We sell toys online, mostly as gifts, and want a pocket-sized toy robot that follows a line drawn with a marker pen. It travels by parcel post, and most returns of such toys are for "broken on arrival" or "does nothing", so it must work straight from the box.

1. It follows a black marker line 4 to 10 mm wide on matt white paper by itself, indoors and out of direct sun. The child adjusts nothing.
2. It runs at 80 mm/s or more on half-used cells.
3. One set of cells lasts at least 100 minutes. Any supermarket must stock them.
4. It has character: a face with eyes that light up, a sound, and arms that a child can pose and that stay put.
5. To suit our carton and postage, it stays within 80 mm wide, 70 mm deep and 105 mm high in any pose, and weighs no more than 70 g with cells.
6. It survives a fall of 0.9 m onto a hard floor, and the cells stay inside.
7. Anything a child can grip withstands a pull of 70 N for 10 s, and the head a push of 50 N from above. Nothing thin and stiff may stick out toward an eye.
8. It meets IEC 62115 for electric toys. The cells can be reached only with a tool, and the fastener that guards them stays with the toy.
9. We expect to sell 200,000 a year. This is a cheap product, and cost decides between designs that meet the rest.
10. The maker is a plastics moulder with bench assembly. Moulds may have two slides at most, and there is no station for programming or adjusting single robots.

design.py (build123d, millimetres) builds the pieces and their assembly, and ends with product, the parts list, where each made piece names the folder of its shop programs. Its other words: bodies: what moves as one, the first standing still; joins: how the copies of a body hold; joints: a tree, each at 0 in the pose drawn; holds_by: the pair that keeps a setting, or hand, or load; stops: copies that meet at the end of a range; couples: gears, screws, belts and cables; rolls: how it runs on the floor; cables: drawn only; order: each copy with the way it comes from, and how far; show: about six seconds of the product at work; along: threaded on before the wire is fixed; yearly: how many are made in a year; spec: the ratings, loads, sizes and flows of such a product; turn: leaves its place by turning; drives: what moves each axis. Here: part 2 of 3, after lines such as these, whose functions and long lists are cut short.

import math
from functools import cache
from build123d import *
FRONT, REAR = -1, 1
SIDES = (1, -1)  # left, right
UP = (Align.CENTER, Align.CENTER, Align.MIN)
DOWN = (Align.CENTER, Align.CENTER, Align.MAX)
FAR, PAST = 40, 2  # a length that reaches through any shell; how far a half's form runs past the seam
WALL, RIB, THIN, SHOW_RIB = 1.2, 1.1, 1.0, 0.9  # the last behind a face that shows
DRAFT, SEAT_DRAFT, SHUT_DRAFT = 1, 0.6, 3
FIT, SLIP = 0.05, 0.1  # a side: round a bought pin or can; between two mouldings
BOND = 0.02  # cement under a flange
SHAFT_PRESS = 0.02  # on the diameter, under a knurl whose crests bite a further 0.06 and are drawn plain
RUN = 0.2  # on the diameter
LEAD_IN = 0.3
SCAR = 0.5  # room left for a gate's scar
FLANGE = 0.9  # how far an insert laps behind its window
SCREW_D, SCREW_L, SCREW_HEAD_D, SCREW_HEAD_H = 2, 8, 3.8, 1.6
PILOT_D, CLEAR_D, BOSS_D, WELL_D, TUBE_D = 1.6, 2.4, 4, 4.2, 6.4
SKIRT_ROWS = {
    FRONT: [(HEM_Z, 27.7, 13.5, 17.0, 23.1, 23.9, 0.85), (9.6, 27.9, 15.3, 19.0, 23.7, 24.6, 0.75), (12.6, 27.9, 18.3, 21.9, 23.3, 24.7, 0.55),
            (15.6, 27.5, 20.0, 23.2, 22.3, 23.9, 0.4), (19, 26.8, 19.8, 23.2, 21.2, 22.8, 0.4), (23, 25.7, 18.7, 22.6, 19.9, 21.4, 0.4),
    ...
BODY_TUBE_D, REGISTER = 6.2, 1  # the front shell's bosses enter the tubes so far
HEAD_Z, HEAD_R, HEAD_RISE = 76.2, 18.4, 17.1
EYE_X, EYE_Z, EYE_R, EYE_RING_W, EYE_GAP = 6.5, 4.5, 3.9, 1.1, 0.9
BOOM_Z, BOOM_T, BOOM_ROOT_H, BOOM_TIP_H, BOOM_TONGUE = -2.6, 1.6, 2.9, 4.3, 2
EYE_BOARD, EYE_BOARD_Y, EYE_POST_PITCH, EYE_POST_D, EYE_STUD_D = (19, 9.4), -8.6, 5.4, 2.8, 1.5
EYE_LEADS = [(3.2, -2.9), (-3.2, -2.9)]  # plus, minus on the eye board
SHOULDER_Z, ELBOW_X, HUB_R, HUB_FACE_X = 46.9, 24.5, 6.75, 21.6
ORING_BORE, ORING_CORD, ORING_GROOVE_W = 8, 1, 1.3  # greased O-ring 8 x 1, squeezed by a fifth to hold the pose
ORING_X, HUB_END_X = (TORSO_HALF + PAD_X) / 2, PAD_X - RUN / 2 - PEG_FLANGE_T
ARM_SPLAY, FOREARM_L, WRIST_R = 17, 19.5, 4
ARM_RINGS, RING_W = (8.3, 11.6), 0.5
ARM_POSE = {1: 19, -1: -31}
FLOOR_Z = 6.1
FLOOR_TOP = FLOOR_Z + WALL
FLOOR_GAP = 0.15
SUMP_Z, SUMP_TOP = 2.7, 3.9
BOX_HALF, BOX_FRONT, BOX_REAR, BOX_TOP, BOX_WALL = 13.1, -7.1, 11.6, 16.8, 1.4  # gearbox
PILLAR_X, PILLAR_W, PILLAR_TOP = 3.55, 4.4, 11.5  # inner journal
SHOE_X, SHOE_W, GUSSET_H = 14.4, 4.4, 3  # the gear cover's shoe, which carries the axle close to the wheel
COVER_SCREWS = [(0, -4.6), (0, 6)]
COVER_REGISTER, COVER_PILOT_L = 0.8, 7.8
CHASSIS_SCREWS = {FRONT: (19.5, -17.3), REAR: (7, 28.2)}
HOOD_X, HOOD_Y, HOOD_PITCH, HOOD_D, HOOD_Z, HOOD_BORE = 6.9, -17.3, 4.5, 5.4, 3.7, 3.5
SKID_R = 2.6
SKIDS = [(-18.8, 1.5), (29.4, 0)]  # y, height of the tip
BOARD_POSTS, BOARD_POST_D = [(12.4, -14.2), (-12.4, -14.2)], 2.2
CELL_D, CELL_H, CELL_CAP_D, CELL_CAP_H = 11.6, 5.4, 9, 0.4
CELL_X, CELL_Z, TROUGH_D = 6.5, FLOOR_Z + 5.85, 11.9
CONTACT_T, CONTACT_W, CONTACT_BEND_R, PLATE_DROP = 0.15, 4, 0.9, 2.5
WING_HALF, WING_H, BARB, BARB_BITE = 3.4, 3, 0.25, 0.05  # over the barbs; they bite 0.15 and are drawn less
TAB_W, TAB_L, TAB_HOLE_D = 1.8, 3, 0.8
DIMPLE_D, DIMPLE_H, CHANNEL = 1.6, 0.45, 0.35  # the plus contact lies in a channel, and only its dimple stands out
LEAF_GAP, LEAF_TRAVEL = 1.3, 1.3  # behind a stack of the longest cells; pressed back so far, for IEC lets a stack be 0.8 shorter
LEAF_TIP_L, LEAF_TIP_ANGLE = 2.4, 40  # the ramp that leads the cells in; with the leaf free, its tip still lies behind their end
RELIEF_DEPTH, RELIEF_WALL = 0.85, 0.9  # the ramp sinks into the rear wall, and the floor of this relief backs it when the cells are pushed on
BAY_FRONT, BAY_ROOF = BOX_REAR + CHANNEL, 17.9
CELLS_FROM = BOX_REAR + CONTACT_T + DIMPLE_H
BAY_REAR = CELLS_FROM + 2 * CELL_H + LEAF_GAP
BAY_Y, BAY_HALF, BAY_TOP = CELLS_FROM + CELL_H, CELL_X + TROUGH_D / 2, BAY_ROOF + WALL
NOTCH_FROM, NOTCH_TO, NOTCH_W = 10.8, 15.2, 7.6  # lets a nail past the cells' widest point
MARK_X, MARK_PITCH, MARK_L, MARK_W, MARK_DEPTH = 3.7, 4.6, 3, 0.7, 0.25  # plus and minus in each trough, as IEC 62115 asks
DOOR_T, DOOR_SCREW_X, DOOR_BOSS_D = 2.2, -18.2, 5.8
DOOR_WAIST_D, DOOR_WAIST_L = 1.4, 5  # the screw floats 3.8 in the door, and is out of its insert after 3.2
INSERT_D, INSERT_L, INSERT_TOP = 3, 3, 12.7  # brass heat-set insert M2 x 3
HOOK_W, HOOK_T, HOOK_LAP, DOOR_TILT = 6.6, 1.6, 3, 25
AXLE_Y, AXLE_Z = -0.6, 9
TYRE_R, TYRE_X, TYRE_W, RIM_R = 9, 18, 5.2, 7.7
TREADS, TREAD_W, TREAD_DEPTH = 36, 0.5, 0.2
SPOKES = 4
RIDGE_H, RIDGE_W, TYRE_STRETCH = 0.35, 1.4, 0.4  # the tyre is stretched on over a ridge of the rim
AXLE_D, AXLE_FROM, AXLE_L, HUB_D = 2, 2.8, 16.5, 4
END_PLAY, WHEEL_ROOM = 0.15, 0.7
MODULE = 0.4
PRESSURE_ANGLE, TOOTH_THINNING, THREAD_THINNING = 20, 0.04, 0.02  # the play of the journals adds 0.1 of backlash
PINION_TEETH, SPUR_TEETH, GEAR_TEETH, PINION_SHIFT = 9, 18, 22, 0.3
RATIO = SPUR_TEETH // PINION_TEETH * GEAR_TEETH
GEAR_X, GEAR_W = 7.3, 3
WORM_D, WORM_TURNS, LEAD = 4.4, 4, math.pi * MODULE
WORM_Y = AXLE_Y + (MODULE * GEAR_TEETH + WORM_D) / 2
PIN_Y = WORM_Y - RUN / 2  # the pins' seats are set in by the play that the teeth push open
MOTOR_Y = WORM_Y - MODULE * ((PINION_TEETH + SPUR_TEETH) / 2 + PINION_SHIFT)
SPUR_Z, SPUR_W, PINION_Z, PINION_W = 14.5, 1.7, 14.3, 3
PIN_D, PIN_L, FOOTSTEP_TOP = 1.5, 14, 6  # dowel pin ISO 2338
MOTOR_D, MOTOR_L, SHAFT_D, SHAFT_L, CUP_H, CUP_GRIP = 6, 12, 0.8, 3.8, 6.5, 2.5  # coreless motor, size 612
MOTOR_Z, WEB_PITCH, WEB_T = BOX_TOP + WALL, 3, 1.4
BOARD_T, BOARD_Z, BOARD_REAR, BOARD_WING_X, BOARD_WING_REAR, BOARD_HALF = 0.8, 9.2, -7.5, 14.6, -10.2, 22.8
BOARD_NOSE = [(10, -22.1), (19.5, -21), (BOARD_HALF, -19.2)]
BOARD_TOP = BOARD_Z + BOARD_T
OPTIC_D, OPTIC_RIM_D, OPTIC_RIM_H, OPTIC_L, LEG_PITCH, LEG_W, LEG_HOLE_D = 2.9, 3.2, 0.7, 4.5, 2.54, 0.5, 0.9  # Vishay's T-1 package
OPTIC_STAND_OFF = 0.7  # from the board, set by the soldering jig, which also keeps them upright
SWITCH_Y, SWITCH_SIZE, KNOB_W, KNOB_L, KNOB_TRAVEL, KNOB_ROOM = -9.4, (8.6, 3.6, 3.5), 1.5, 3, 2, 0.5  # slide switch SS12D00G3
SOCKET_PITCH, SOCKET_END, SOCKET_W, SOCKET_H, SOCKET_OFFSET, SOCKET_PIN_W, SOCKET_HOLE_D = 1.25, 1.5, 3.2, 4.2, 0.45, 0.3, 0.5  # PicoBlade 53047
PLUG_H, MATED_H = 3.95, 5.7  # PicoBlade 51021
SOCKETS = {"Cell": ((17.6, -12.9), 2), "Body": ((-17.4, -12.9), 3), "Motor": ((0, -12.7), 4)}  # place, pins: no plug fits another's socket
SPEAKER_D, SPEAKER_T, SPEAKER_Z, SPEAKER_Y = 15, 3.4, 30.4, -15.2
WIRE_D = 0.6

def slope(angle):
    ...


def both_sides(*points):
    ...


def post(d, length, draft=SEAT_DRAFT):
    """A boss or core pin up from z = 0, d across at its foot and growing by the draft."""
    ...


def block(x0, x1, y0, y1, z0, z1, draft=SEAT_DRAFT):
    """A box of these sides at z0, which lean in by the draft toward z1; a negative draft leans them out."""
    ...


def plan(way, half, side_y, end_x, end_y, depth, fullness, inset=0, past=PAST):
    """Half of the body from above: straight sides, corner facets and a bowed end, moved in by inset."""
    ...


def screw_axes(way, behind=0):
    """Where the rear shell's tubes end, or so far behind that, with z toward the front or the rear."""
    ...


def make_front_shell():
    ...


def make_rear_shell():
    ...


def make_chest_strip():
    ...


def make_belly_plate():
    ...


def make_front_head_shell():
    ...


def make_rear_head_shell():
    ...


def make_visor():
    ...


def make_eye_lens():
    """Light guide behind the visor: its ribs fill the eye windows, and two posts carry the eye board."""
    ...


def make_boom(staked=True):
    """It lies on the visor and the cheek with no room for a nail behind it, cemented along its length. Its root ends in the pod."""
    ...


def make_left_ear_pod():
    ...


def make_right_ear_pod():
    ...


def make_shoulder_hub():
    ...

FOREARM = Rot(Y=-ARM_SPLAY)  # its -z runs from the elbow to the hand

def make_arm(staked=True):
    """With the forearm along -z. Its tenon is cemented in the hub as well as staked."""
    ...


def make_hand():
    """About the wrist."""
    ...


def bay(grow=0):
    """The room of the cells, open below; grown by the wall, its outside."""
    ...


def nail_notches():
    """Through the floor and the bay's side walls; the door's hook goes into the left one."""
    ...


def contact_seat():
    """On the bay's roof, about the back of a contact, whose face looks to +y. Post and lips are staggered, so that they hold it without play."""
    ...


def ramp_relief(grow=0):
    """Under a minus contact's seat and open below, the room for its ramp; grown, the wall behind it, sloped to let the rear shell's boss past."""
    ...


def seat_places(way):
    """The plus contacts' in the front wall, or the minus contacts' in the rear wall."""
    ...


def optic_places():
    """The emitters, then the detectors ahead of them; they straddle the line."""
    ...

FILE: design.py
def make_chassis():
    inner, well = BOX_HALF - BOX_WALL, TYRE_X + TYRE_W / 2 + WHEEL_ROOM - BOX_HALF
    switch_half, switch_front = SWITCH_SIZE[0] / 2 + RUN, SWITCH_Y - SWITCH_SIZE[1] / 2 - RUN
    pocket_z, seat_z = BOARD_Z - SWITCH_SIZE[2] - RUN, BOARD_Z - WALL
    cups = both_sides(*CHASSIS_SCREWS.values())
    with BuildPart() as sump:
        add(block(-BOX_HALF, BOX_HALF, BOX_FRONT, BOX_REAR - 3 * FIT, FLOOR_Z, SUMP_Z, DRAFT))
        fillet(sump.faces().sort_by(Axis.Z)[0].edges(), THIN)
    with BuildPart() as journals:
        journal_r, rise, stop_x = (AXLE_D + RUN) / 2, BOX_TOP - AXLE_Z, AXLE_FROM - END_PLAY
        with BuildSketch(Plane.YZ):
            with Locations((AXLE_Y, AXLE_Z)):
                Circle(journal_r)
                Polygon((journal_r, 0), (journal_r + rise * slope(SEAT_DRAFT), rise), (-journal_r - rise * slope(SEAT_DRAFT), rise), (-journal_r, 0), align=None)
        extrude(amount=BOX_HALF + THIN / 2, both=True)
        add(block(-stop_x, stop_x, BOX_FRONT, BOX_REAR, AXLE_Z - AXLE_D, BOX_TOP + THIN), mode=Mode.SUBTRACT)
    with BuildPart() as chassis:
        with BuildSketch(Plane.XY.offset(FLOOR_Z)):
            for way in (FRONT, REAR):
                add(plan(way, *SKIRT_ROWS[way][0][1:], WALL + FLOOR_GAP + 0.2, 0))
            with Locations(*both_sides((BOX_HALF + well / 2, AXLE_Y))):
                RectangleRounded(well, 2 * TYRE_R + 1.5 * WHEEL_ROOM, LEAD_IN, mode=Mode.SUBTRACT)
        extrude(amount=WALL)

        # gearbox, cell bay, switch pocket, hoods, skids, cups and posts, all solid
        add([sump.part, block(-BOX_HALF, BOX_HALF, BOX_FRONT, BOX_REAR - THIN / 2, FLOOR_Z, BOX_TOP), bay(WALL)])
        with Locations(*seat_places(FRONT), *seat_places(REAR)):
            add(contact_seat())
        with Locations(*seat_places(REAR)):
            add(ramp_relief(RELIEF_WALL))
        add(block(-switch_half - THIN, switch_half + THIN, switch_front - THIN, BOX_FRONT + THIN, FLOOR_Z, pocket_z - THIN, DRAFT))
        with Locations(*[(x, y, HOOD_Z) for x, y in sum(optic_places(), [])]):  # up to the board, so that no light passes from emitter to detector
            Cylinder(HOOD_D / 2, BOARD_Z - SLIP - HOOD_Z, align=UP)
        for y, tip in SKIDS:
            with BuildSketch(Plane.YZ):
                with BuildLine():
                    Polyline((y, tip), (y, FLOOR_Z), (y + SKID_R + 2 * FIT, FLOOR_Z), (y + SKID_R, tip + SKID_R))
                    RadiusArc((y + SKID_R, tip + SKID_R), (y, tip), SKID_R)
                make_face()
            revolve(axis=Axis((0, y, 0), (0, 0, 1)))
        for places, d, top in ((cups, TUBE_D, BOARD_Z), (BOARD_POSTS, BOARD_POST_D, BOARD_Z), ([(DOOR_SCREW_X, BAY_Y)], DOOR_BOSS_D, INSERT_TOP)):
            with Locations(*[Location((x, y, top), (180, 0, 0)) for x, y in places]):
                add(post(d, top - FLOOR_TOP))

        # their rooms
        add([block(-inner, inner, BOX_FRONT + BOX_WALL, BOX_REAR - BOX_WALL, SUMP_TOP, BOX_TOP, -SEAT_DRAFT), bay(), *nail_notches()], mode=Mode.SUBTRACT)
        add(block(-switch_half, switch_half, switch_front, BOX_FRONT - 3 * FIT, pocket_z, BOARD_Z, -SEAT_DRAFT), mode=Mode.SUBTRACT)
        with Locations((0, SWITCH_Y)):
            Box(KNOB_W + KNOB_TRAVEL + 2 * KNOB_ROOM, KNOB_W + 2 * KNOB_ROOM, FLOOR_Z, align=UP, mode=Mode.SUBTRACT)
        with Locations(*sum(optic_places(), [])):
            Cylinder(HOOD_BORE / 2, BOARD_Z, align=UP, mode=Mode.SUBTRACT)
            with Locations((0, 0, BOARD_Z - SLIP)):
                Cone(HOOD_BORE / 2, HOOD_BORE / 2 + RUN, LEAD_IN, align=DOWN, mode=Mode.SUBTRACT)
        with Locations(*[(0, y, tip + SKID_R * 0.7) for y, tip in SKIDS]):
            add(post(2 * (SKID_R - WALL), FLOOR_TOP, DRAFT), mode=Mode.SUBTRACT)
        with Locations(*cups):
            Cylinder(WELL_D / 2, seat_z, align=UP, mode=Mode.SUBTRACT)
            Cylinder(CLEAR_D / 2, BOARD_Z, align=UP, mode=Mode.SUBTRACT)

        # journals with a rib that stops the axles' ends, footsteps of the worm pins, the cover's bosses, the wall between the stacks
        add(block(-PILLAR_X, PILLAR_X, AXLE_Y - RIB / 2, AXLE_Y + RIB / 2, PILLAR_TOP, SUMP_TOP, -SEAT_DRAFT))
        for side in SIDES:
            add(block(side * PILLAR_X - RIB / 2, side * PILLAR_X + RIB / 2, AXLE_Y - PILLAR_W / 2, AXLE_Y + PILLAR_W / 2, PILLAR_TOP, SUMP_TOP, -SEAT_DRAFT))
        add(journals.part, mode=Mode.SUBTRACT)
        with Locations(*both_sides((GEAR_X, PIN_Y, SUMP_TOP))):
            Cylinder(PIN_D / 2 + WALL, FOOTSTEP_TOP - SUMP_TOP, align=UP)
            Cylinder(PIN_D / 2 + FIT, FOOTSTEP_TOP, align=UP, mode=Mode.SUBTRACT)
        with Locations(*both_sides((GEAR_X, PIN_Y, FOOTSTEP_TOP))):
            Cone(PIN_D / 2, PIN_D / 2 + RUN, LEAD_IN, align=DOWN, mode=Mode.SUBTRACT)
        with Locations(*[Location((x, y, BOX_TOP + COVER_REGISTER), (180, 0, 0)) for x, y in COVER_SCREWS]):
            add(post(BOSS_D, BOX_TOP + COVER_REGISTER - SUMP_TOP))
            add(post(PILOT_D, COVER_PILOT_L, -SEAT_DRAFT), mode=Mode.SUBTRACT)
        with Locations(*[(x, y, SUMP_Z) for x, y in COVER_SCREWS]):  # cored from below
            add(post(SCREW_D, BOX_TOP + COVER_REGISTER - COVER_PILOT_L - WALL - SUMP_Z, -DRAFT), mode=Mode.SUBTRACT)
        gap = CELL_X - TROUGH_D / 2
        add(block(-gap, gap, BAY_FRONT + WALL, BAY_REAR - WALL, CELL_Z - CELL_D / 4, BAY_ROOF, -SEAT_DRAFT))

        # the contacts' ways through the roof, the plus contacts' channels, the ramps' reliefs, the polarity marks, the door screw's hole and its insert's
        half = CONTACT_W / 2 + 3 * FIT
        for way, depth in ((FRONT, WALL + LEAD_IN), (REAR, LEAF_GAP + LEAF_TRAVEL + LEAD_IN)):
            with Locations(*seat_places(way)):
                Box(2 * half, depth, 2 * WALL, align=(Align.CENTER, Align.MIN, Align.MAX), mode=Mode.SUBTRACT)
        with Locations(*seat_places(FRONT)):
            add(block(-half, half, 0, THIN, -WALL, FLOOR_Z - BAY_TOP, -SEAT_DRAFT), mode=Mode.SUBTRACT)
        with Locations(*seat_places(REAR)):
            add(ramp_relief(), mode=Mode.SUBTRACT)
        with BuildSketch(Plane.XY.offset(BAY_ROOF)):
            for way in (FRONT, REAR):
                with Locations(*both_sides((MARK_X, BAY_Y + way * MARK_PITCH / 2))):
                    Rectangle(MARK_L, MARK_W)
                    if way == FRONT:
                        Rectangle(MARK_W, MARK_L)
        extrude(amount=MARK_DEPTH, mode=Mode.SUBTRACT)
        with Locations((DOOR_SCREW_X, BAY_Y, INSERT_TOP)):
            Cylinder(CLEAR_D / 2, INSERT_TOP, align=DOWN, mode=Mode.SUBTRACT)
            Cylinder(INSERT_D / 2, INSERT_L, align=DOWN, mode=Mode.SUBTRACT)
    return chassis.part


def make_gear_cover():
    lean = (BOX_TOP - FLOOR_Z) * slope(SEAT_DRAFT)
    motors, pins = both_sides((GEAR_X, MOTOR_Y)), both_sides((GEAR_X, PIN_Y))
    journal_r, tongue_half, pad_z = (AXLE_D + RUN) / 2, AXLE_D / 2, SPUR_Z + SPUR_W + END_PLAY
    with BuildPart() as cover:
        with BuildSketch(Plane.XY.offset(BOX_TOP)):
            with Locations((0, BOX_FRONT + lean)):
                RectangleRounded(2 * (BOX_HALF - lean), BOX_REAR - BOX_WALL - BOX_FRONT - lean, THIN, align=(Align.CENTER, Align.MIN))
            with Locations((0, AXLE_Y)):
                Rectangle(2 * (SHOE_X + SLIP), SHOE_W + 2 * SLIP)
        extrude(amount=WALL)
        with BuildSketch(Plane.XZ.offset(-AXLE_Y)):
            Polygon((GEAR_X, MOTOR_Z), (SHOE_X, MOTOR_Z), (GEAR_X + MOTOR_D / 2 + WALL / 2, MOTOR_Z + GUSSET_H), (GEAR_X, MOTOR_Z + GUSSET_H), align=None)
            mirror(about=Plane.YZ)
        extrude(amount=WEB_T / 2, both=True)
        with Locations(*[Location((x, y, MOTOR_Z + CUP_H), (180, 0, 0)) for x, y in motors]):
            add(post(MOTOR_D + 2 * (WALL + FIT), CUP_H, DRAFT))
        for y in (MOTOR_Y - WEB_PITCH / 2, MOTOR_Y + WEB_PITCH / 2):  # with the cups, a beam that carries the robot on the outer journals
            add(block(-GEAR_X, GEAR_X, y - WEB_T / 2, y + WEB_T / 2, MOTOR_Z + CUP_H - LEAD_IN, MOTOR_Z, -DRAFT))
        with Locations(*[(x, y, BOX_TOP) for x, y in COVER_SCREWS]):
            Cylinder(TUBE_D / 2, COVER_REGISTER + WALL, align=UP)
            Cone(BOSS_D / 2 + 2 * FIT, BOSS_D / 2 + FIT, COVER_REGISTER, align=UP, mode=Mode.SUBTRACT)
            Cylinder(CLEAR_D / 2, FAR, align=UP, mode=Mode.SUBTRACT)
        with Locations(*[(x, y, BOX_TOP) for x, y in pins]):
            add(post(PIN_D + 2 * WALL, 2 * WALL, -DRAFT))
        with Locations(*[(x, y, pad_z) for x, y in pins]):  # pads that keep the worms down, inside the circle of their gate scars
            Cylinder(WORM_SHANK_R, BOX_TOP - pad_z, align=UP)
            Cylinder(PIN_D / 2 + FIT, SUMP_TOP + PIN_L + LEAD_IN - pad_z, align=UP, mode=Mode.SUBTRACT)
            Cone(PIN_D / 2 + LEAD_IN, PIN_D / 2, LEAD_IN, align=UP, mode=Mode.SUBTRACT)
        with Locations(*motors):
            with Locations((0, 0, BOX_TOP)):
                add(post(2 * (tip_radius(PINION_TEETH, PINION_SHIFT) + RUN), WALL, 2 * DRAFT), mode=Mode.SUBTRACT)
            with Locations((0, 0, MOTOR_Z)):
                Cylinder(MOTOR_D / 2 + FIT, CUP_GRIP, align=UP, mode=Mode.SUBTRACT)
            with Locations((0, 0, MOTOR_Z + CUP_GRIP)):
                add(post(MOTOR_D + 2 * FIT, CUP_H, DRAFT), mode=Mode.SUBTRACT)
        for side in SIDES:  # tongues that close the journals; the outer one has a shoe outside the wall
            for x0, x1, half, foot in ((PILLAR_X - RIB / 2, PILLAR_X + RIB / 2, tongue_half, AXLE_Z + 0.8 * journal_r),
                                       (BOX_HALF - BOX_WALL + 2 * SLIP, SHOE_X - RIB / 2, tongue_half, AXLE_Z + 0.8 * journal_r),
                                       (SHOE_X - RIB, SHOE_X, SHOE_W / 2, AXLE_Z + LEAD_IN)):
                add(block(side * x0, side * x1, AXLE_Y - half, AXLE_Y + half, foot, BOX_TOP, -SEAT_DRAFT))
        with Locations((0, AXLE_Y, AXLE_Z)):
            Cylinder(journal_r, FAR, rotation=(0, 90, 0), mode=Mode.SUBTRACT)
    return cover.part


def make_cell_door():
    """With its screw undone it tilts down about its hook and is drawn out. When the cells fall on it, the hook draws back 0.7 mm of its 3 mm lap."""
    under, front, hook_x, nose_z = FLOOR_Z - DOOR_T, BOX_REAR + SLIP, NOTCH_TO - RUN, FLOOR_TOP + SLIP
    lug_w, tip_x = NOTCH_W + 2 * FLANGE, NOTCH_TO + HOOK_LAP
    with BuildPart() as door:
        with BuildSketch(Plane.XY.offset(under)):
            with Locations((0, front)):
                RectangleRounded(2 * hook_x, BAY_REAR + WALL - front, WALL, align=(Align.CENTER, Align.MIN))
            with Locations((DOOR_SCREW_X - DOOR_BOSS_D / 2, BAY_Y)):
                RectangleRounded(-DOOR_SCREW_X, lug_w, lug_w / 2 - THIN, align=(Align.MIN, Align.CENTER))
            with Locations((DOOR_SCREW_X, BAY_Y)):
                Circle(PILOT_D / 2, mode=Mode.SUBTRACT)  # the screw's thread is wound through it once, and its waist then floats here
        extrude(amount=DOOR_T)
        with Locations((DOOR_SCREW_X, BAY_Y, under)):
            Cylinder(WELL_D / 2, DOOR_T - WALL, align=UP, mode=Mode.SUBTRACT)
        with BuildSketch(Plane.XZ.offset(-BAY_Y)):
            Polygon((hook_x, FLOOR_Z), (hook_x, nose_z), (tip_x - LEAD_IN, nose_z), (tip_x, nose_z + LEAD_IN), (tip_x, nose_z + WALL),
                    (hook_x - HOOK_T, nose_z + HOOK_T), (hook_x - HOOK_T, FLOOR_Z), align=None)
            Polygon((-hook_x, FLOOR_Z), (RIB - hook_x, FLOOR_Z), (RIB - hook_x, FLOOR_TOP), (LEAD_IN - hook_x, FLOOR_TOP), align=None)  # keeps the hook home
        extrude(amount=HOOK_W / 2, both=True)
    return door.part


# ---- Cell contacts, each flat in x and y with its face to +z and the origin behind it, level with the cells' axes

WING_Y = BAY_TOP - CELL_Z
TAB_END = WING_Y + WING_H + TAB_L
TAB_HOLE_Y = TAB_END - TAB_W / 2
LEAF_ROOT_Y = WING_Y - LEAD_IN
LEAF_RISE = LEAF_GAP - 2 * (CONTACT_BEND_R + CONTACT_T)  # from the centre of the root's bend to that of the crest's
LEAF_L = math.sqrt(LEAF_ROOT_Y ** 2 + LEAF_RISE ** 2 - (2 * CONTACT_BEND_R + CONTACT_T) ** 2)
LEAF_ANGLE = math.degrees(math.atan2(LEAF_RISE, LEAF_ROOT_Y) + math.atan2(2 * CONTACT_BEND_R + CONTACT_T, LEAF_L))
LEAF_FREE = math.degrees(LEAF_TRAVEL / LEAF_ROOT_Y)  # further than it sits


def contact_outline(foot):
    """A strip, barbed wings that stand on the bay's roof, and a tab to which the lead is soldered before the contact is pressed in."""
    edge, barb_y = WING_HALF - BARB, WING_Y + WING_H / 2
    right = [(CONTACT_W / 2, foot), (CONTACT_W / 2, WING_Y), (edge, WING_Y), (WING_HALF, barb_y - LEAD_IN), (WING_HALF, barb_y), (edge, barb_y),
             (edge, WING_Y + WING_H), (TAB_W / 2, WING_Y + WING_H), (TAB_W / 2, TAB_END)]
    return right + [(-x, y) for x, y in right[::-1]]


def contact_plate(foot):
    with BuildPart() as plate:
        with BuildSketch():
            Polygon(*contact_outline(foot), align=None)
            with Locations((0, TAB_HOLE_Y)):
                Circle(TAB_HOLE_D / 2, mode=Mode.SUBTRACT)
        extrude(amount=CONTACT_T)
    return plate.part


def make_plus_contact():
    with BuildPart() as contact:
        add(contact_plate(-PLATE_DROP))
        with Locations((0, 0, CONTACT_T)):
            Cone(DIMPLE_D / 2 + DIMPLE_H, DIMPLE_D / 2, DIMPLE_H, align=UP)
        Cone(DIMPLE_D / 2 + DIMPLE_H, DIMPLE_D / 2, DIMPLE_H, align=UP, mode=Mode.SUBTRACT)
    return contact.part


def make_minus_contact():
    """The leaf's crest presses on the cells' axis, with 1 N on the shortest stack and 2.6 N on the longest."""
    with BuildPart() as contact:
        add(contact_plate(LEAF_ROOT_Y))
        with BuildSketch(Plane.YZ):
            with BuildLine():
                tips = []
                for z in (0, CONTACT_T):
                    root = JernArc((LEAF_ROOT_Y, z), (-1, 0), CONTACT_BEND_R + CONTACT_T - z, -LEAF_ANGLE)
                    leaf = PolarLine(root @ 1, LEAF_L, 180 - LEAF_ANGLE)
                    crest = JernArc(leaf @ 1, leaf % 1, CONTACT_BEND_R + z, LEAF_ANGLE + LEAF_TIP_ANGLE)
                    tips.append(PolarLine(crest @ 1, LEAF_TIP_L, 180 + LEAF_TIP_ANGLE) @ 1)
                Line(*tips)
                Line((LEAF_ROOT_Y, 0), (LEAF_ROOT_Y, CONTACT_T))
            make_face()
        extrude(amount=CONTACT_W / 2, both=True)
    return contact.part


# ---- Drive, each piece about its own axis z

def tip_radius(teeth, shift=0):
    return MODULE * (teeth / 2 + 1 + shift / 3)


def gear_outline(teeth, shift=0):
    """Involute teeth, one of them on +x; a shifted pinion has its tips shortened."""
    pitch_r, alpha = MODULE * teeth / 2, math.radians(PRESSURE_ANGLE)
    base_r, root_r, tip_r = pitch_r * math.cos(alpha), pitch_r - MODULE * (1.25 - shift), tip_radius(teeth, shift)
    involute = lambda r: math.tan(math.acos(min(base_r / r, 1))) - math.acos(min(base_r / r, 1))
    half = lambda r: (MODULE * (math.pi / 2 + 2 * shift * math.tan(alpha)) - TOOTH_THINNING) / (2 * pitch_r) + involute(pitch_r) - involute(r)
    at = lambda r, angle: (r * math.cos(angle), r * math.sin(angle))
    radii, step, edges = (base_r, (2 * base_r + tip_r) / 3, tip_r), 2 * math.pi / teeth, []
    for k in range(teeth):
        rising, falling = ([at(r, k * step + side * half(r)) for r in (root_r, *radii)] for side in (-1, 1))
        edges += [Edge.make_line(*rising[:2]), Edge.make_three_point_arc(*rising[1:]), Edge.make_line(rising[-1], falling[-1]),
                  Edge.make_three_point_arc(*falling[:0:-1]), Edge.make_line(*falling[1::-1]), Edge.make_line(falling[0], at(root_r, (k + 1) * step - half(root_r)))]
    return Face(Wire(edges))


def bored(d, z0, z1, blind=False):
    """A bore with a lead-in at each mouth, to be cut from a hub."""
    lead = min(LEAD_IN, d / 5)
    with BuildPart() as bore:
        with BuildSketch(Plane.XZ):
            end = [(d / 2, z1)] if blind else [(d / 2, z1 - lead), (d / 2 + lead * 0.6, z1)]
            Polygon((0, z0), (d / 2 + lead * 0.6, z0), (d / 2, z0 + lead), *end, (0, z1), align=None)
        revolve(axis=Axis.Z)
    return bore.part


def make_pinion():
    with BuildPart() as pinion:
        extrude(gear_outline(PINION_TEETH, PINION_SHIFT), PINION_W)
        add(bored(SHAFT_D - SHAFT_PRESS, 0, PINION_W), mode=Mode.SUBTRACT)
    return pinion.part


WORM_ROOT_R, WORM_TIP_R, WORM_SHANK_R = WORM_D / 2 - 1.25 * MODULE, WORM_D / 2 + MODULE, WORM_D / 2 - 1.4 * MODULE


def make_worm():
    """Single-start right-hand worm and spur wheel in one, with z = 0 level with the axle. There the thread's crest looks to +y."""
    half = lambda r: (LEAD / 4 - THREAD_THINNING / 2 - (r - WORM_D / 2) * slope(PRESSURE_ANGLE)) * 2 * math.pi / LEAD
    at = lambda r, side: Vector(-r * math.sin(side * half(r)), r * math.cos(half(r)))
    radii, start = [WORM_ROOT_R + (WORM_TIP_R - WORM_ROOT_R) * k / 6 for k in range(7)], -WORM_TURNS * LEAD / 2
    section = Face(Wire([Edge.make_spline([at(r, -1) for r in radii]), Edge.make_three_point_arc(at(WORM_TIP_R, -1), (0, WORM_TIP_R), at(WORM_TIP_R, 1)),
                         Edge.make_spline([at(r, 1) for r in radii[::-1]]), Edge.make_three_point_arc(at(WORM_ROOT_R, 1), (0, -WORM_ROOT_R), at(WORM_ROOT_R, -1))]))
    foot, top = FOOTSTEP_TOP + END_PLAY - AXLE_Z, SPUR_Z + SPUR_W - AXLE_Z
    turn = Solid.extrude_linear_with_rotation(section, (0, 0, 0), (0, 0, LEAD), 360)
    with BuildPart() as worm:
        with Locations(*[(0, 0, start + k * LEAD) for k in range(WORM_TURNS)]):
            add(turn)
        with Locations((0, 0, foot)):
            Cylinder(WORM_SHANK_R, top - foot, align=UP)
        extrude(Pos(Z=SPUR_Z - AXLE_Z) * Rot(Z=-90 + 180 / SPUR_TEETH) * gear_outline(SPUR_TEETH), SPUR_W)
        add(bored(PIN_D + RUN, foot, top), mode=Mode.SUBTRACT)
    return worm.part


GEAR_HUB = PILLAR_X + RIB / 2 + END_PLAY + SCAR - GEAR_X, BOX_HALF - BOX_WALL - END_PLAY - FIT - GEAR_X


def make_axle_gear():
    """The outer end of its hub keeps the axle in; the inner end, with the gate's scar, runs clear."""
    with BuildPart() as gear:
        extrude(gear_outline(GEAR_TEETH), GEAR_W / 2, both=True)
        for end in GEAR_HUB:
            with Locations(Location((0, 0, end), (180 * (end > 0), 0, 0))):
                add(post(HUB_D, abs(end)))
        add(bored(AXLE_D - SHAFT_PRESS, *GEAR_HUB), mode=Mode.SUBTRACT)
    return gear.part


def make_axle():
    """Knurled under the gear and under the wheel, then hardened and tempered."""
    with BuildPart() as axle:
        Cylinder(AXLE_D / 2, AXLE_L, align=UP)
        chamfer(axle.edges().filter_by(GeomType.CIRCLE), RUN)
    return axle.part


def make_wheel():
    """About the middle of the tyre, open to the outside (+z)."""
    half, hub_end, lean = TYRE_W / 2, SHOE_X + END_PLAY + SCAR - TYRE_X, TYRE_W / 2 * slope(SEAT_DRAFT)
    hub_top, cup_r = AXLE_FROM + AXLE_L - TYRE_X + THIN + RUN, RIM_R - WALL
    with BuildPart() as wheel:
        with BuildSketch(Plane.XZ):
            Polygon((0, hub_end), (HUB_D / 2, hub_end), (HUB_D / 2 + lean, -half), (RIM_R - lean, -half), (RIM_R, -RIDGE_W / 2), (RIM_R + RIDGE_H, -RIDGE_W / 4),
                    (RIM_R + RIDGE_H, RIDGE_W / 4), (RIM_R, RIDGE_W / 2), (RIM_R - lean, half), (cup_r + 2 * lean, half), (cup_r, THIN - half),
                    (HUB_D / 2 + 2 * lean, THIN - half), (HUB_D / 2, hub_top), (0, hub_top), align=None)
        revolve(axis=Axis.Z)
        for k in range(SPOKES // 2):
            add(Rot(Z=k * 360 / SPOKES) * block(-cup_r - lean * 4, cup_r + lean * 4, -RIB / 2, RIB / 2, hub_top - LEAD_IN, THIN / 2 - half, -SEAT_DRAFT))
        add(bored(AXLE_D - SHAFT_PRESS, hub_end, hub_top - THIN, blind=True), mode=Mode.SUBTRACT)
    return wheel.part


def make_tyre():
    bore, half = RIM_R - TYRE_STRETCH / 2, TYRE_W / 2
    with BuildPart() as tyre:
        with BuildSketch(Plane.XZ) as section:
            Polygon((bore, -half), (TYRE_R, -half), (TYRE_R, half), (bore, half), (bore, RIDGE_W / 2), (bore + RIDGE_H, RIDGE_W / 4),
                    (bore + RIDGE_H, -RIDGE_W / 4), (bore, -RIDGE_W / 2), align=None)
            fillet(section.vertices().group_by(Axis.X)[-1], RING_W)
        revolve(axis=Axis.Z)
        with PolarLocations(TYRE_R, TREADS, start_angle=180 / TREADS):
            Box(2 * TREAD_DEPTH, TREAD_W, TYRE_W, mode=Mode.SUBTRACT)
    return tyre.part


# ---- Boards

def socket_pins(place, pins):
    return [(place[0] + (k - (pins - 1) / 2) * SOCKET_PITCH, place[1]) for k in range(pins)]


def board_holes():
    """Places of the leads that go through the main board, and their holes."""
    optics = [(x + side * LEG_PITCH / 2, y, LEG_HOLE_D) for x, y in sum(optic_places(), []) for side in SIDES]
    switch = [(k * LEG_PITCH, SWITCH_Y, LEG_HOLE_D) for k in (-1, 0, 1)]
    sockets = [pin for socket in SOCKETS.values() for pin in socket_pins(*socket)]
    return optics + switch + [(x, y, SOCKET_HOLE_D) for x, y in sockets]


def main_board_outline():
    right = [*BOARD_NOSE, (BOARD_HALF, BOARD_WING_REAR), (BOARD_WING_X, BOARD_WING_REAR), (BOARD_WING_X, BOARD_REAR)]
    with BuildSketch() as outline:
        Polygon(*right, *[(-x, y) for x, y in right[::-1]], align=None)
        fillet(outline.vertices().filter_by_position(Axis.Y, BOARD_WING_REAR - FIT, 0), THIN)
    return outline.sketch


def make_main_board():
    with BuildPart() as board:
        with BuildSketch():
            add(main_board_outline())
            for x, y, d in board_holes() + [(x, y, CLEAR_D) for x, y in both_sides(CHASSIS_SCREWS[FRONT])]:
                with Locations((x, y)):
                    Circle(d / 2, mode=Mode.SUBTRACT)
        extrude(amount=BOARD_T)
    return board.part


def eye_board_outline():
    with BuildSketch() as outline:
        RectangleRounded(*EYE_BOARD, 3)
    return outline.sketch


def make_eye_board():
    with BuildPart() as board:
        with BuildSketch():
            add(eye_board_outline())
            with Locations(*[(0, side * EYE_POST_PITCH / 2) for side in SIDES]):
                Circle(EYE_STUD_D / 2 + SLIP, mode=Mode.SUBTRACT)
            with Locations(*EYE_LEADS):
                Circle(LEG_HOLE_D / 2, mode=Mode.SUBTRACT)
        extrude(amount=BOARD_T)
    return board.part


# ---- Bought parts

def pan_head_screw(shank):
    """shank: its outline from the tip up to the head, as radius and height."""
    with BuildPart() as screw:
        with BuildSketch(Plane.XZ):
            Polygon((0, -SCREW_L), *shank, (SCREW_HEAD_D / 2, 0), (SCREW_HEAD_D / 2, 0.6 * SCREW_HEAD_H), (SCREW_HEAD_D / 3, SCREW_HEAD_H), (0, SCREW_HEAD_H), align=None)
        revolve(axis=Axis.Z)
        with Locations((0, 0, SCREW_HEAD_H)):
            for turn in (0, 90):
                Box(SCREW_D, SCREW_D / 4, SCREW_HEAD_H / 2, rotation=(0, 0, turn), align=DOWN, mode=Mode.SUBTRACT)
    return screw.part


def make_screw():
    return pan_head_screw([(SCREW_D / 10, -SCREW_L), (SCREW_D / 2, 0.8 * SCREW_D - SCREW_L), (SCREW_D / 2, 0)])


def make_door_screw():
    r, waist_r = SCREW_D / 2, DOOR_WAIST_D / 2
    return pan_head_screw([(r - RUN, -SCREW_L), (r, RUN - SCREW_L), (r, -DOOR_WAIST_L), (waist_r, -DOOR_WAIST_L), (waist_r, 0)])


def make_insert():
    with BuildPart() as insert:
        Cylinder(INSERT_D / 2, INSERT_L, align=DOWN)
        Cylinder(SCREW_D / 2, INSERT_L, align=DOWN, mode=Mode.SUBTRACT)
    return insert.part


def make_o_ring():
    with BuildPart() as ring:
        Torus((ORING_BORE + ORING_CORD) / 2, ORING_CORD / 2)
    return ring.part


def make_worm_pin():
    with BuildPart() as pin:
        Cylinder(PIN_D / 2, PIN_L, align=UP)
        chamfer(pin.edges().filter_by(GeomType.CIRCLE), PIN_D / 10)
    return pin.part


def make_motor():
    """From its front face up."""
    with BuildPart() as motor:
        Cylinder(MOTOR_D / 2, MOTOR_L, align=UP)
        chamfer(motor.edges().filter_by(GeomType.CIRCLE), RUN)
        Cylinder(SHAFT_D / 2 + BOND, MOTOR_L - 2, align=UP, mode=Mode.SUBTRACT)
    return motor.part


def make_motor_shaft():
    with BuildPart() as shaft:
        with Locations((0, 0, -SHAFT_L)):
            Cylinder(SHAFT_D / 2, SHAFT_L + MOTOR_L - 2 - BOND, align=UP)
    return shaft.part


def make_cell():
    """From the plus face of its can up to the minus cap."""
    with BuildPart() as cell:
        Cylinder(CELL_D / 2, CELL_H - CELL_CAP_H, align=UP)
        fillet(cell.edges().filter_by(GeomType.CIRCLE), CELL_CAP_H)
        Cylinder(CELL_CAP_D / 2, CELL_H, align=UP)
    return cell.part


def make_speaker():
    """From its face back to the magnet."""
    with BuildPart() as speaker:
        Cylinder(SPEAKER_D / 2, SPEAKER_T * 0.6, align=UP)
        Cylinder(SPEAKER_D / 4, SPEAKER_T, align=UP)
    return speaker.part


def make_optic():
    """Emitter or detector, hanging under z = 0, with its two legs up through the board."""
    with BuildPart() as optic:
        with Locations((0, 0, -OPTIC_STAND_OFF)):
            Cylinder(OPTIC_D / 2, OPTIC_L, align=DOWN)
            fillet(optic.edges().sort_by(Axis.Z)[0], OPTIC_D / 2 - 2 * FIT)
            Cylinder(OPTIC_RIM_D / 2, OPTIC_RIM_H, align=DOWN)
            with Locations(*both_sides((LEG_PITCH / 2, 0))):
                Box(LEG_W, LEG_W, OPTIC_STAND_OFF + BOARD_T + THIN, align=UP)
    return optic.part


def make_switch():
    with BuildPart() as switch:
        Box(*SWITCH_SIZE, align=DOWN)
        with Locations(*[(k * LEG_PITCH, 0) for k in (-1, 0, 1)]):
            Box(LEG_W, LEG_W, BOARD_T + THIN, align=UP)
        with Locations((0, 0, -SWITCH_SIZE[2])):
            Box(KNOB_W + KNOB_TRAVEL, KNOB_W + 2 * FIT, THIN / 2, align=UP, mode=Mode.SUBTRACT)
            with Locations((0, 0, THIN / 2)):
                Box(KNOB_W + 2 * KNOB_TRAVEL + THIN, KNOB_W + THIN + 2 * FIT, THIN + 2 * FIT, align=UP, mode=Mode.SUBTRACT)
    return switch.part


def make_switch_knob():
    """About the face of the switch's case."""
    with BuildPart() as knob:
        with Locations((0, 0, THIN / 2 + FIT)):
            Box(KNOB_W, KNOB_W, KNOB_L + THIN / 2 + FIT, align=DOWN)
            Box(KNOB_W + KNOB_TRAVEL + THIN / 2, KNOB_W + THIN, THIN, align=UP)
    return knob.part


def socket_outline(pins):
    with BuildSketch() as outline:
        with Locations((0, SOCKET_OFFSET)):
            Rectangle((pins - 1) * SOCKET_PITCH + 2 * SOCKET_END, SOCKET_W)
    return outline.sketch


def plug_outline(pins, grow=0):
    with BuildSketch() as outline:
        with Locations((0, SOCKET_OFFSET)):
            Rectangle((pins - 1) * SOCKET_PITCH + 2 * SOCKET_END - THIN + 2 * grow, SOCKET_W - THIN + 2 * grow)
            Rectangle(THIN + 2 * grow, (SOCKET_W - THIN) / 2 + LEAD_IN + grow, align=(Align.CENTER, Align.MIN))  # the key
    return outline.sketch


def socket(name):
    pins = SOCKETS[name][1]
    with BuildPart() as shroud:
        extrude(socket_outline(pins), SOCKET_H)
        extrude(Pos(Z=MATED_H - PLUG_H) * plug_outline(pins, -BOND), SOCKET_H, mode=Mode.SUBTRACT)
        with Locations(*socket_pins((0, 0), pins)):
            Box(SOCKET_PIN_W, SOCKET_PIN_W, BOARD_T + THIN, align=DOWN)
    return shroud.part


def plug(name):
    """About the face that its leads leave."""
    pins = SOCKETS[name][1]
    with BuildPart() as housing:
        extrude(plug_outline(pins), -PLUG_H)
        extrude(socket_outline(pins), SOCKET_H + FIT - MATED_H)
    return housing.part


def make_cell_socket():
    return socket("Cell")


def make_cell_plug():
    return plug("Cell")


def make_body_socket():
    return socket("Body")


def make_body_plug():
    return plug("Body")


def make_motor_socket():
    return socket("Motor")


def make_motor_plug():
    return plug("Motor")


def at_socket(name, above=0):
    return Pos(*SOCKETS[name][0], BOARD_TOP + above)


def on_axle(side, x):
    """On the axle of that side, with z outward and x toward the worm."""
    return Location(Plane((side * x, AXLE_Y, AXLE_Z), x_dir=(0, 1, 0), z_dir=(side, 0, 0)))


def at_shoulder(side):
    return Pos(side * ELBOW_X, 0, SHOULDER_Z) * Rot(X=ARM_POSE[side]) * Rot(Z=90 - 90 * side)


def in_bay(x, y, way):
    """Against an end wall of the bay, with z along way and y up."""
    return Location(Plane((x, y, CELL_Z), x_dir=(-way, 0, 0), z_dir=(0, way, 0)))


if __name__ == "__main__":
    here, at_head = Location(), Pos(Z=HEAD_Z)
    hub, ring, arm, hand, screw, optic = make_shoulder_hub(), make_o_ring(), make_arm(), make_hand(), make_screw(), make_optic()
    axle, gear, wheel, tyre, worm, pin = make_axle(), make_axle_gear(), make_wheel(), make_tyre(), make_worm(), make_worm_pin()
    motor, shaft, pinion, cell, plus, minus = make_motor(), make_motor_shaft(), make_pinion(), make_cell(), make_plus_contact(), make_minus_contact()
    screw_places = [
        *screw_axes(REAR, REGISTER + WALL),
        *[Location((x, y, BOARD_Z - WALL), (180, 0, 0)) for x, y in both_sides(*CHASSIS_SCREWS.values())],
        *[Pos(x, y, BOX_TOP + COVER_REGISTER + WALL) for x, y in COVER_SCREWS]]
    assembly = Compound(children=[
        here * make_chassis(),  # Chassis-1
        here * make_front_shell(),  # Front shell-1
        here * make_rear_shell(),  # Rear shell-1
        here * make_chest_strip(),  # Chest strip-1
        here * make_belly_plate(),  # Belly plate-1
        at_head * make_front_head_shell(),  # Front head shell-1
        at_head * make_rear_head_shell(),  # Rear head shell-1
        at_head * make_visor(),  # Visor-1
        at_head * make_eye_lens(),  # Eye lens-1
        at_head * Pos(0, EYE_BOARD_Y + BOARD_T, EYE_Z) * Rot(X=90) * make_eye_board(),  # Eye board-1
        at_head * make_left_ear_pod(),  # Left ear pod-1
        at_head * Rot(Z=180) * make_right_ear_pod(),  # Right ear pod-1
        at_head * Pos(Z=BOOM_Z) * make_boom(),  # Microphone boom-1
        *[at_shoulder(side) * hub for side in SIDES],  # Shoulder hub
        *[at_shoulder(side) * Pos(X=ORING_X - ELBOW_X) * Rot(Y=90) * ring for side in SIDES],  # O-ring
        *[at_shoulder(side) * FOREARM * arm for side in SIDES],  # Arm
        *[at_shoulder(side) * FOREARM * Pos(Z=-FOREARM_L) * hand for side in SIDES],  # Hand cap
        *[on_axle(side, AXLE_FROM) * axle for side in SIDES],  # Axle
        *[on_axle(side, GEAR_X) * gear for side in SIDES],  # Axle gear
        *[on_axle(side, TYRE_X) * wheel for side in SIDES],  # Wheel
        *[on_axle(side, TYRE_X) * tyre for side in SIDES],  # Tyre
        *[Pos(side * GEAR_X, PIN_Y + FIT, SUMP_TOP) * pin for side in SIDES],  # Worm pin
        *[Pos(side * GEAR_X, WORM_Y, AXLE_Z) * worm for side in SIDES],  # Worm
        here * make_gear_cover(),  # Gear cover-1
        *[Pos(side * GEAR_X, MOTOR_Y, MOTOR_Z) * motor for side in SIDES],  # Motor
        *[Pos(side * GEAR_X, MOTOR_Y, MOTOR_Z) * shaft for side in SIDES],  # Motor shaft
        *[Location((side * GEAR_X, MOTOR_Y, PINION_Z), (0, 0, 90)) * pinion for side in SIDES],  # Pinion
        *[in_bay(side * CELL_X, BOX_REAR, REAR) * plus for side in SIDES],  # Plus contact
        *[in_bay(side * CELL_X, BAY_REAR, FRONT) * minus for side in SIDES],  # Minus contact
        *[Location((side * CELL_X, CELLS_FROM + k * CELL_H, CELL_Z), (-90, 0, 0)) * cell for side in SIDES for k in range(2)],  # Cell
        here * make_cell_door(),  # Cell door-1
        Location((DOOR_SCREW_X, BAY_Y, FLOOR_Z - WALL), (180, 0, 0)) * make_door_screw(),  # Door screw-1
        Pos(DOOR_SCREW_X, BAY_Y, INSERT_TOP) * make_insert(),  # Door insert-1
        Pos(Z=BOARD_Z) * make_main_board(),  # Main board-1
        *[Pos(x, y, BOARD_Z) * optic for x, y in optic_places()[0]],  # Infrared LED
        *[Pos(x, y, BOARD_Z) * optic for x, y in optic_places()[1]],  # Line sensor
        Pos(0, SWITCH_Y, BOARD_Z) * make_switch(),  # Power switch-1
        Pos(KNOB_TRAVEL / 2, SWITCH_Y, BOARD_Z - SWITCH_SIZE[2]) * make_switch_knob(),  # Switch knob-1
        at_socket("Cell") * make_cell_socket(),  # Cell socket-1
        at_socket("Cell", MATED_H) * make_cell_plug(),  # Cell plug-1
        at_socket("Body") * make_body_socket(),  # Body socket-1
        at_socket("Body", MATED_H) * make_body_plug(),  # Body plug-1
        at_socket("Motor") * make_motor_socket(),  # Motor socket-1
        at_socket("Motor", MATED_H) * make_motor_plug(),  # Motor plug-1

        Location((0, SPEAKER_Y, SPEAKER_Z), (-90, 0, 0)) * make_speaker(),  # Speaker-1
        *[place * screw for place in screw_places],  # Screw
    ])


# ---- The product

WHITE, BLACK = "#f4f3f5 plastic", "#141416 plastic"
HANDS = {1: "left", 2: "right"}
CONTACTS = ["Plus contact-1", "Plus contact-2", "Minus contact-1", "Minus contact-2"]
MOTOR = "coreless DC motor 6 x 12, 4.2 V 0.1 W, 120 ohm, 7000 rpm, knurled shaft, with leads"
SWITCH = "slide switch SS12D00G3, 0.3 A"
# Nothing trims the two sensor channels, so their parts are bought sorted: emitters of 45 mW/sr and detectors of 4 mA at most, at their data sheets' test points
SORTED = "binned, left and right alike within 20%"
# On half-used cells, which give 4.2 V with both motors at their rated torque and 3.7 V with one stalled
MOTOR_RPM, MOTOR_RATED, MOTOR_PEAK, EFFICIENCY = 4900, 0.045e-3, 0.13e-3, 0.25  # under load; N m; spur and greased worm together
PULL_TEST, PRESS_TEST, CELL_BLOW = 70, 50, 85  # newtons: for 10 s on what a child can grip; a hand on the head; the cells on their door in a fall of 0.9 m
X, Y, Z = [1, 0, 0], [0, 1, 0], [0, 0, 1]
NX, NY, NZ = [-1, 0, 0], [0, -1, 0], [0, 0, -1]


def made(name, material, finish, **more):
    return {name: {"folder": name.lower().replace(" ", "_"), "material": material, "finish": finish, **more}}


def copies(name, *numbers):
    return [f"{name}-{n}" for n in numbers]


def put(names, way, travel=20, **more):
    return {"put": [names] if isinstance(names, str) else names, "from": way, "travel": travel, **more}


def lead(colour, *points):
    """A 32 AWG lead through places, each with the way that it runs there."""
    return {"d": WIRE_D, "finish": f"{colour} plastic", "through": [["chassis", list(at), list(way)] for at, way in points]}


def plugged(name):
    return [((x, y + SOCKET_OFFSET, BOARD_TOP + MATED_H), Z) for x, y in socket_pins(*SOCKETS[name])]


def leads():
    """All keep inboard of the wheels. Those of speaker and eyes lie in a loop under the torso's deck, long enough to be plugged in with the body standing beside the chassis."""
    tab_z, motor_top = CELL_Z + TAB_HOLE_Y, MOTOR_Z + MOTOR_L
    plus_y, minus_y = BOX_REAR + CONTACT_T, BAY_REAR - CONTACT_T
    (plus, minus), (ground, rail, sound), motors = plugged("Cell"), plugged("Body"), plugged("Motor")
    out = [lead("red", plus, ((13, -5, 22.5), Y), ((12, 4, 23), Y), ((CELL_X, BOX_REAR, tab_z), Y)),
           lead("black", minus, ((13.9, -5, 22), Y), ((13.2, 9, 22.2), Y), ((2, 16.5, 22), NX), ((-CELL_X, minus_y, tab_z), Y)),
           lead("yellow", ((CELL_X, minus_y, tab_z), NY), ((0, 18, tab_z + 1), NX), ((-CELL_X, plus_y, tab_z), NY))]
    for k, colour in enumerate(("red", "black")):
        lane = (k - 0.5) * SOCKET_PITCH
        for side, start in zip(SIDES, (motors[2 + k], motors[1 - k])):
            x = side * (GEAR_X + 2 * lane)
            out.append(lead(colour, start, ((side * (3.5 + lane), -8.5, 23), Z), ((side * (GEAR_X - 1 + lane), -7, motor_top), Z), ((x, -4.2, motor_top + 3.5), Y), ((x, MOTOR_Y, motor_top), NZ)))
        out.append(lead(colour, (rail, sound)[k], ((-13, -10 + lane, 21.5), (1, 0, 1)), ((-11, -9.5 + lane, 28), Z), ((-10.5 + lane, -5, 35), (0, 2, 1)), ((-9 + lane, 7, 36), (1, 2, 0)),
                        ((0, 12 - lane, 36), X), ((10.5 - lane, 2, 36), NY), ((4, -6.5 + lane, 36), (-3, -1, -1)), ((-2 - lane, -8, 33.5), (-1, 0, -1)),
                        ((-4.8 - lane, SPEAKER_Y + SPEAKER_T * 0.6, SPEAKER_Z - 1 + 2 * lane), NY)))
        x, z = EYE_LEADS[k]
        out.append(lead(colour, (rail, ground)[k], ((-14.6, -11.6 - lane, 22.6), (1, 0, 1)), ((-12.4, -11.2 - lane, 28), Z), ((-12.6 - lane, -6, 36.5), (0, 2, 1)), ((-10.5 - lane, 6, 38.2), (1, 3, 0)),
                        ((0, 12 + lane, 38.2), X), ((10.5 + lane, 1, 38.2), NY), ((1, -10 - lane, 38.2), NX), ((-5 - lane, -4, 37.8), Y), ((-lane, 0, 42), Z), ((-lane, 0, 64), Z),
                        ((x, -2, HEAD_Z - 2), Z), ((x, EYE_BOARD_Y + BOARD_T, HEAD_Z + EYE_Z + z), NY)))
    return out


product = {
    "name": "Line-following toy robot",
    "yearly": 200000,
    "pieces": {
        **made("Chassis", "ABS", BLACK), **made("Gear cover", "ABS", BLACK), **made("Cell door", "ABS", BLACK),
        **made("Front shell", "ABS", WHITE), **made("Rear shell", "ABS", WHITE), **made("Chest strip", "ABS", BLACK), **made("Belly plate", "ABS", BLACK),
        **made("Front head shell", "ABS", WHITE), **made("Rear head shell", "ABS", WHITE), **made("Visor", "ABS", BLACK),
        **made("Eye lens", "PS", "#a9bfd6 plastic"), **made("Left ear pod", "TPU", BLACK), **made("Right ear pod", "TPU", BLACK), **made("Microphone boom", "ABS", WHITE, set=True),
        **made("Shoulder hub", "ABS", BLACK), **made("Arm", "ABS", WHITE, set=True), **made("Hand cap", "ABS", BLACK),
        **made("Wheel", "ABS", BLACK), **made("Tyre", "TPE", "black rubber"), **made("Axle", "bolt steel 23MnB4", "nickel"),
        **made("Axle gear", "acetal (POM)", "white plastic"), **made("Worm", "PA6", "#e8dfc0 plastic"), **made("Pinion", "acetal (POM)", "white plastic"),
        **made("Main board", "FR4", "green"), **made("Eye board", "FR4", "green"),
        **made("Plus contact", "brass C260", "nickel"), **made("Minus contact", "stainless spring steel 301", "nickel", flexible=True),
        "Screw": {"bought": f"TAPPING {SCREW_D}x{SCREW_L}"},
        "Door screw": {"bought": "captive pan-head screw M2 x 8, waisted", "material": "steel", "finish": "zinc steel", "grams": 0.22,
                       "threads": [{"male": True, "d": SCREW_D, "pitch": 0.4, "from": [0, 0, -DOOR_WAIST_L], "to": [0, 0, -SCREW_L]}]},
        "Door insert": {"bought": f"INSERT M{SCREW_D}x{INSERT_L}"},
        "O-ring": {"bought": f"ORING {ORING_BORE}x{ORING_CORD}"},
        "Worm pin": {"bought": f"ISO2338 {PIN_D}x{PIN_L}"},
        "Motor": {"bought": MOTOR, "material": "steel", "finish": "nickel", "grams": 1.45},
        "Motor shaft": {"bought": MOTOR, "material": "steel", "finish": "steel", "grams": 0.05},
        "Cell": {"bought": "LR44 alkaline button cell 1.5 V 0.12 Ah", "material": "steel", "finish": "nickel", "grams": 1.95},
        "Speaker": {"bought": "speaker 15 mm, 150 ohm 0.1 W", "material": "steel", "finish": "light grey plastic", "grams": 1.1},
        "Infrared LED": {"bought": f"infrared LED 3 mm 940 nm TSAL4400, half angle 25 degrees, run at 3 mA, 0.004 W, {SORTED}", "material": "epoxy", "finish": "clear", "grams": 0.1},
        "Line sensor": {"bought": f"phototransistor 3 mm TEFT4300, half angle 30 degrees, daylight filter, {SORTED}", "material": "epoxy", "finish": "#202040 plastic", "grams": 0.1},
        "Power switch": {"bought": SWITCH, "material": "steel", "finish": "nickel", "grams": 0.25},
        "Switch knob": {"bought": SWITCH, "material": "PA6", "finish": BLACK, "grams": 0.03},
        **{f"{name} socket": {"bought": f"board socket PicoBlade 53047, 1.25 mm, {pins} pins, 1 A", "material": "PA6", "finish": "#efe8d2 plastic", "grams": round(0.02 * (pins + 1), 2)}
           for name, (_, pins) in SOCKETS.items()},
        **{f"{name} plug": {"bought": f"keyed plug PicoBlade 51021, 1.25 mm, {pins} pins, 1 A", "material": "PA6", "finish": "white plastic", "grams": round(0.01 * (pins + 2), 2)}
           for name, (_, pins) in SOCKETS.items()},
    },
    "bodies": {
        "chassis": ["Chassis-1"],
        **{f"{hand} {name}": [f"{piece}-{n}" for piece in pieces] for n, hand in HANDS.items() for name, pieces in (
            ("wheel", ("Axle", "Axle gear", "Wheel", "Tyre")), ("worm", ("Worm",)), ("rotor", ("Motor shaft", "Pinion")), ("arm", ("Shoulder hub", "O-ring", "Arm", "Hand cap")))},
        "knob": ["Switch knob-1"],
    },
    "joins": [
        ["Chest strip-1", "Front shell-1", "glue"], ["Belly plate-1", "Front shell-1", "glue"], ["Speaker-1", "Belly plate-1", "glue"],
        ["Visor-1", "Front head shell-1", "glue"], ["Eye lens-1", "Visor-1", "glue"], ["Eye board-1", "Eye lens-1", "glue"],
        ["Rear head shell-1", "Front head shell-1", "glue"], ["Microphone boom-1", "Front head shell-1", "glue"], ["Microphone boom-1", "Visor-1", "glue"],
        ["Microphone boom-1", "Visor-1", "stake"], ["Door insert-1", "Chassis-1", "press"],
        *[[contact, "Chassis-1", "press"] for contact in CONTACTS],
        *[[f"{a}-{n}", f"{b}-{n}", how] for n in HANDS for a, b, how in (
            ("Arm", "Shoulder hub", "glue"), ("Arm", "Shoulder hub", "stake"), ("Hand cap", "Arm", "glue"), ("Axle gear", "Axle", "press"), ("Wheel", "Axle", "press"),
            ("Pinion", "Motor shaft", "press"))],
        *[[f"Tyre-{n}", f"Wheel-{n}", "press"] for n in HANDS],  # stretched on over the ridge
        *[[f"Motor-{n}", "Gear cover-1", "glue"] for n in HANDS],
        *[[part, "Main board-1", "solder"] for part in ["Power switch-1", *copies("Infrared LED", 1, 2), *copies("Line sensor", 1, 2), *[f"{name} socket-1" for name in SOCKETS]]],
        *[[f"{name} plug-1", f"{name} socket-1", "press"] for name in SOCKETS],  # friction locks that pull apart by hand
    ],
    "joints": [
        *[joint for (n, hand), side in zip(HANDS.items(), SIDES) for joint in (
            {"name": f"{hand} wheel", "type": "hinge", "on": "chassis", "moves": f"{hand} wheel", "at": [side * GEAR_X, AXLE_Y, AXLE_Z], "axis": X},
            {"name": f"{hand} worm", "type": "hinge", "on": "chassis", "moves": f"{hand} worm", "at": [side * GEAR_X, WORM_Y, AXLE_Z], "axis": Z},
            {"name": f"{hand} rotor", "type": "hinge", "on": "chassis", "moves": f"{hand} rotor", "at": [side * GEAR_X, MOTOR_Y, MOTOR_Z], "axis": Z},
            {"name": f"{hand} shoulder", "type": "hinge", "on": "chassis", "moves": f"{hand} arm", "at": [side * ORING_X, 0, SHOULDER_Z], "axis": X,
             "holds_by": [f"O-ring-{n}", "Front shell-1"]})],
        {"name": "power", "type": "slide", "on": "chassis", "moves": "knob", "at": [KNOB_TRAVEL / 2, SWITCH_Y, BOARD_Z - SWITCH_SIZE[2]], "axis": X,
         "range": [-KNOB_TRAVEL, 0], "holds_by": ["Switch knob-1", "Power switch-1"]},
    ],
    "stops": [{"joint": "power", "at": at, "between": ["Switch knob-1", "Power switch-1"]} for at in (-KNOB_TRAVEL, 0)],
    # The ratios are reckoned back from the wheel; it is the motor that drives, and the worm locks against the wheel
    "couples": [couple for n, hand in HANDS.items() for couple in (
        {"follows": f"{hand} worm", "drive": f"{hand} wheel", "ratio": -GEAR_TEETH, "between": [f"Worm-{n}", f"Axle gear-{n}"]},
        {"follows": f"{hand} rotor", "drive": f"{hand} worm", "ratio": -SPUR_TEETH / PINION_TEETH, "between": [f"Pinion-{n}", f"Worm-{n}"]})],
    "drives": [{"joint": f"{hand} wheel", "by": [f"Motor-{n}", f"Motor shaft-{n}"], "rated": round(MOTOR_RATED * RATIO * EFFICIENCY, 5),
                "peak": round(MOTOR_PEAK * RATIO * EFFICIENCY, 4), "speed": round(MOTOR_RPM * 6 / RATIO), "brake": False} for n, hand in HANDS.items()],
    "rolls": {"along": NY, "wheels": [[f"{hand} wheel", f"Tyre-{n}"] for n, hand in HANDS.items()]},
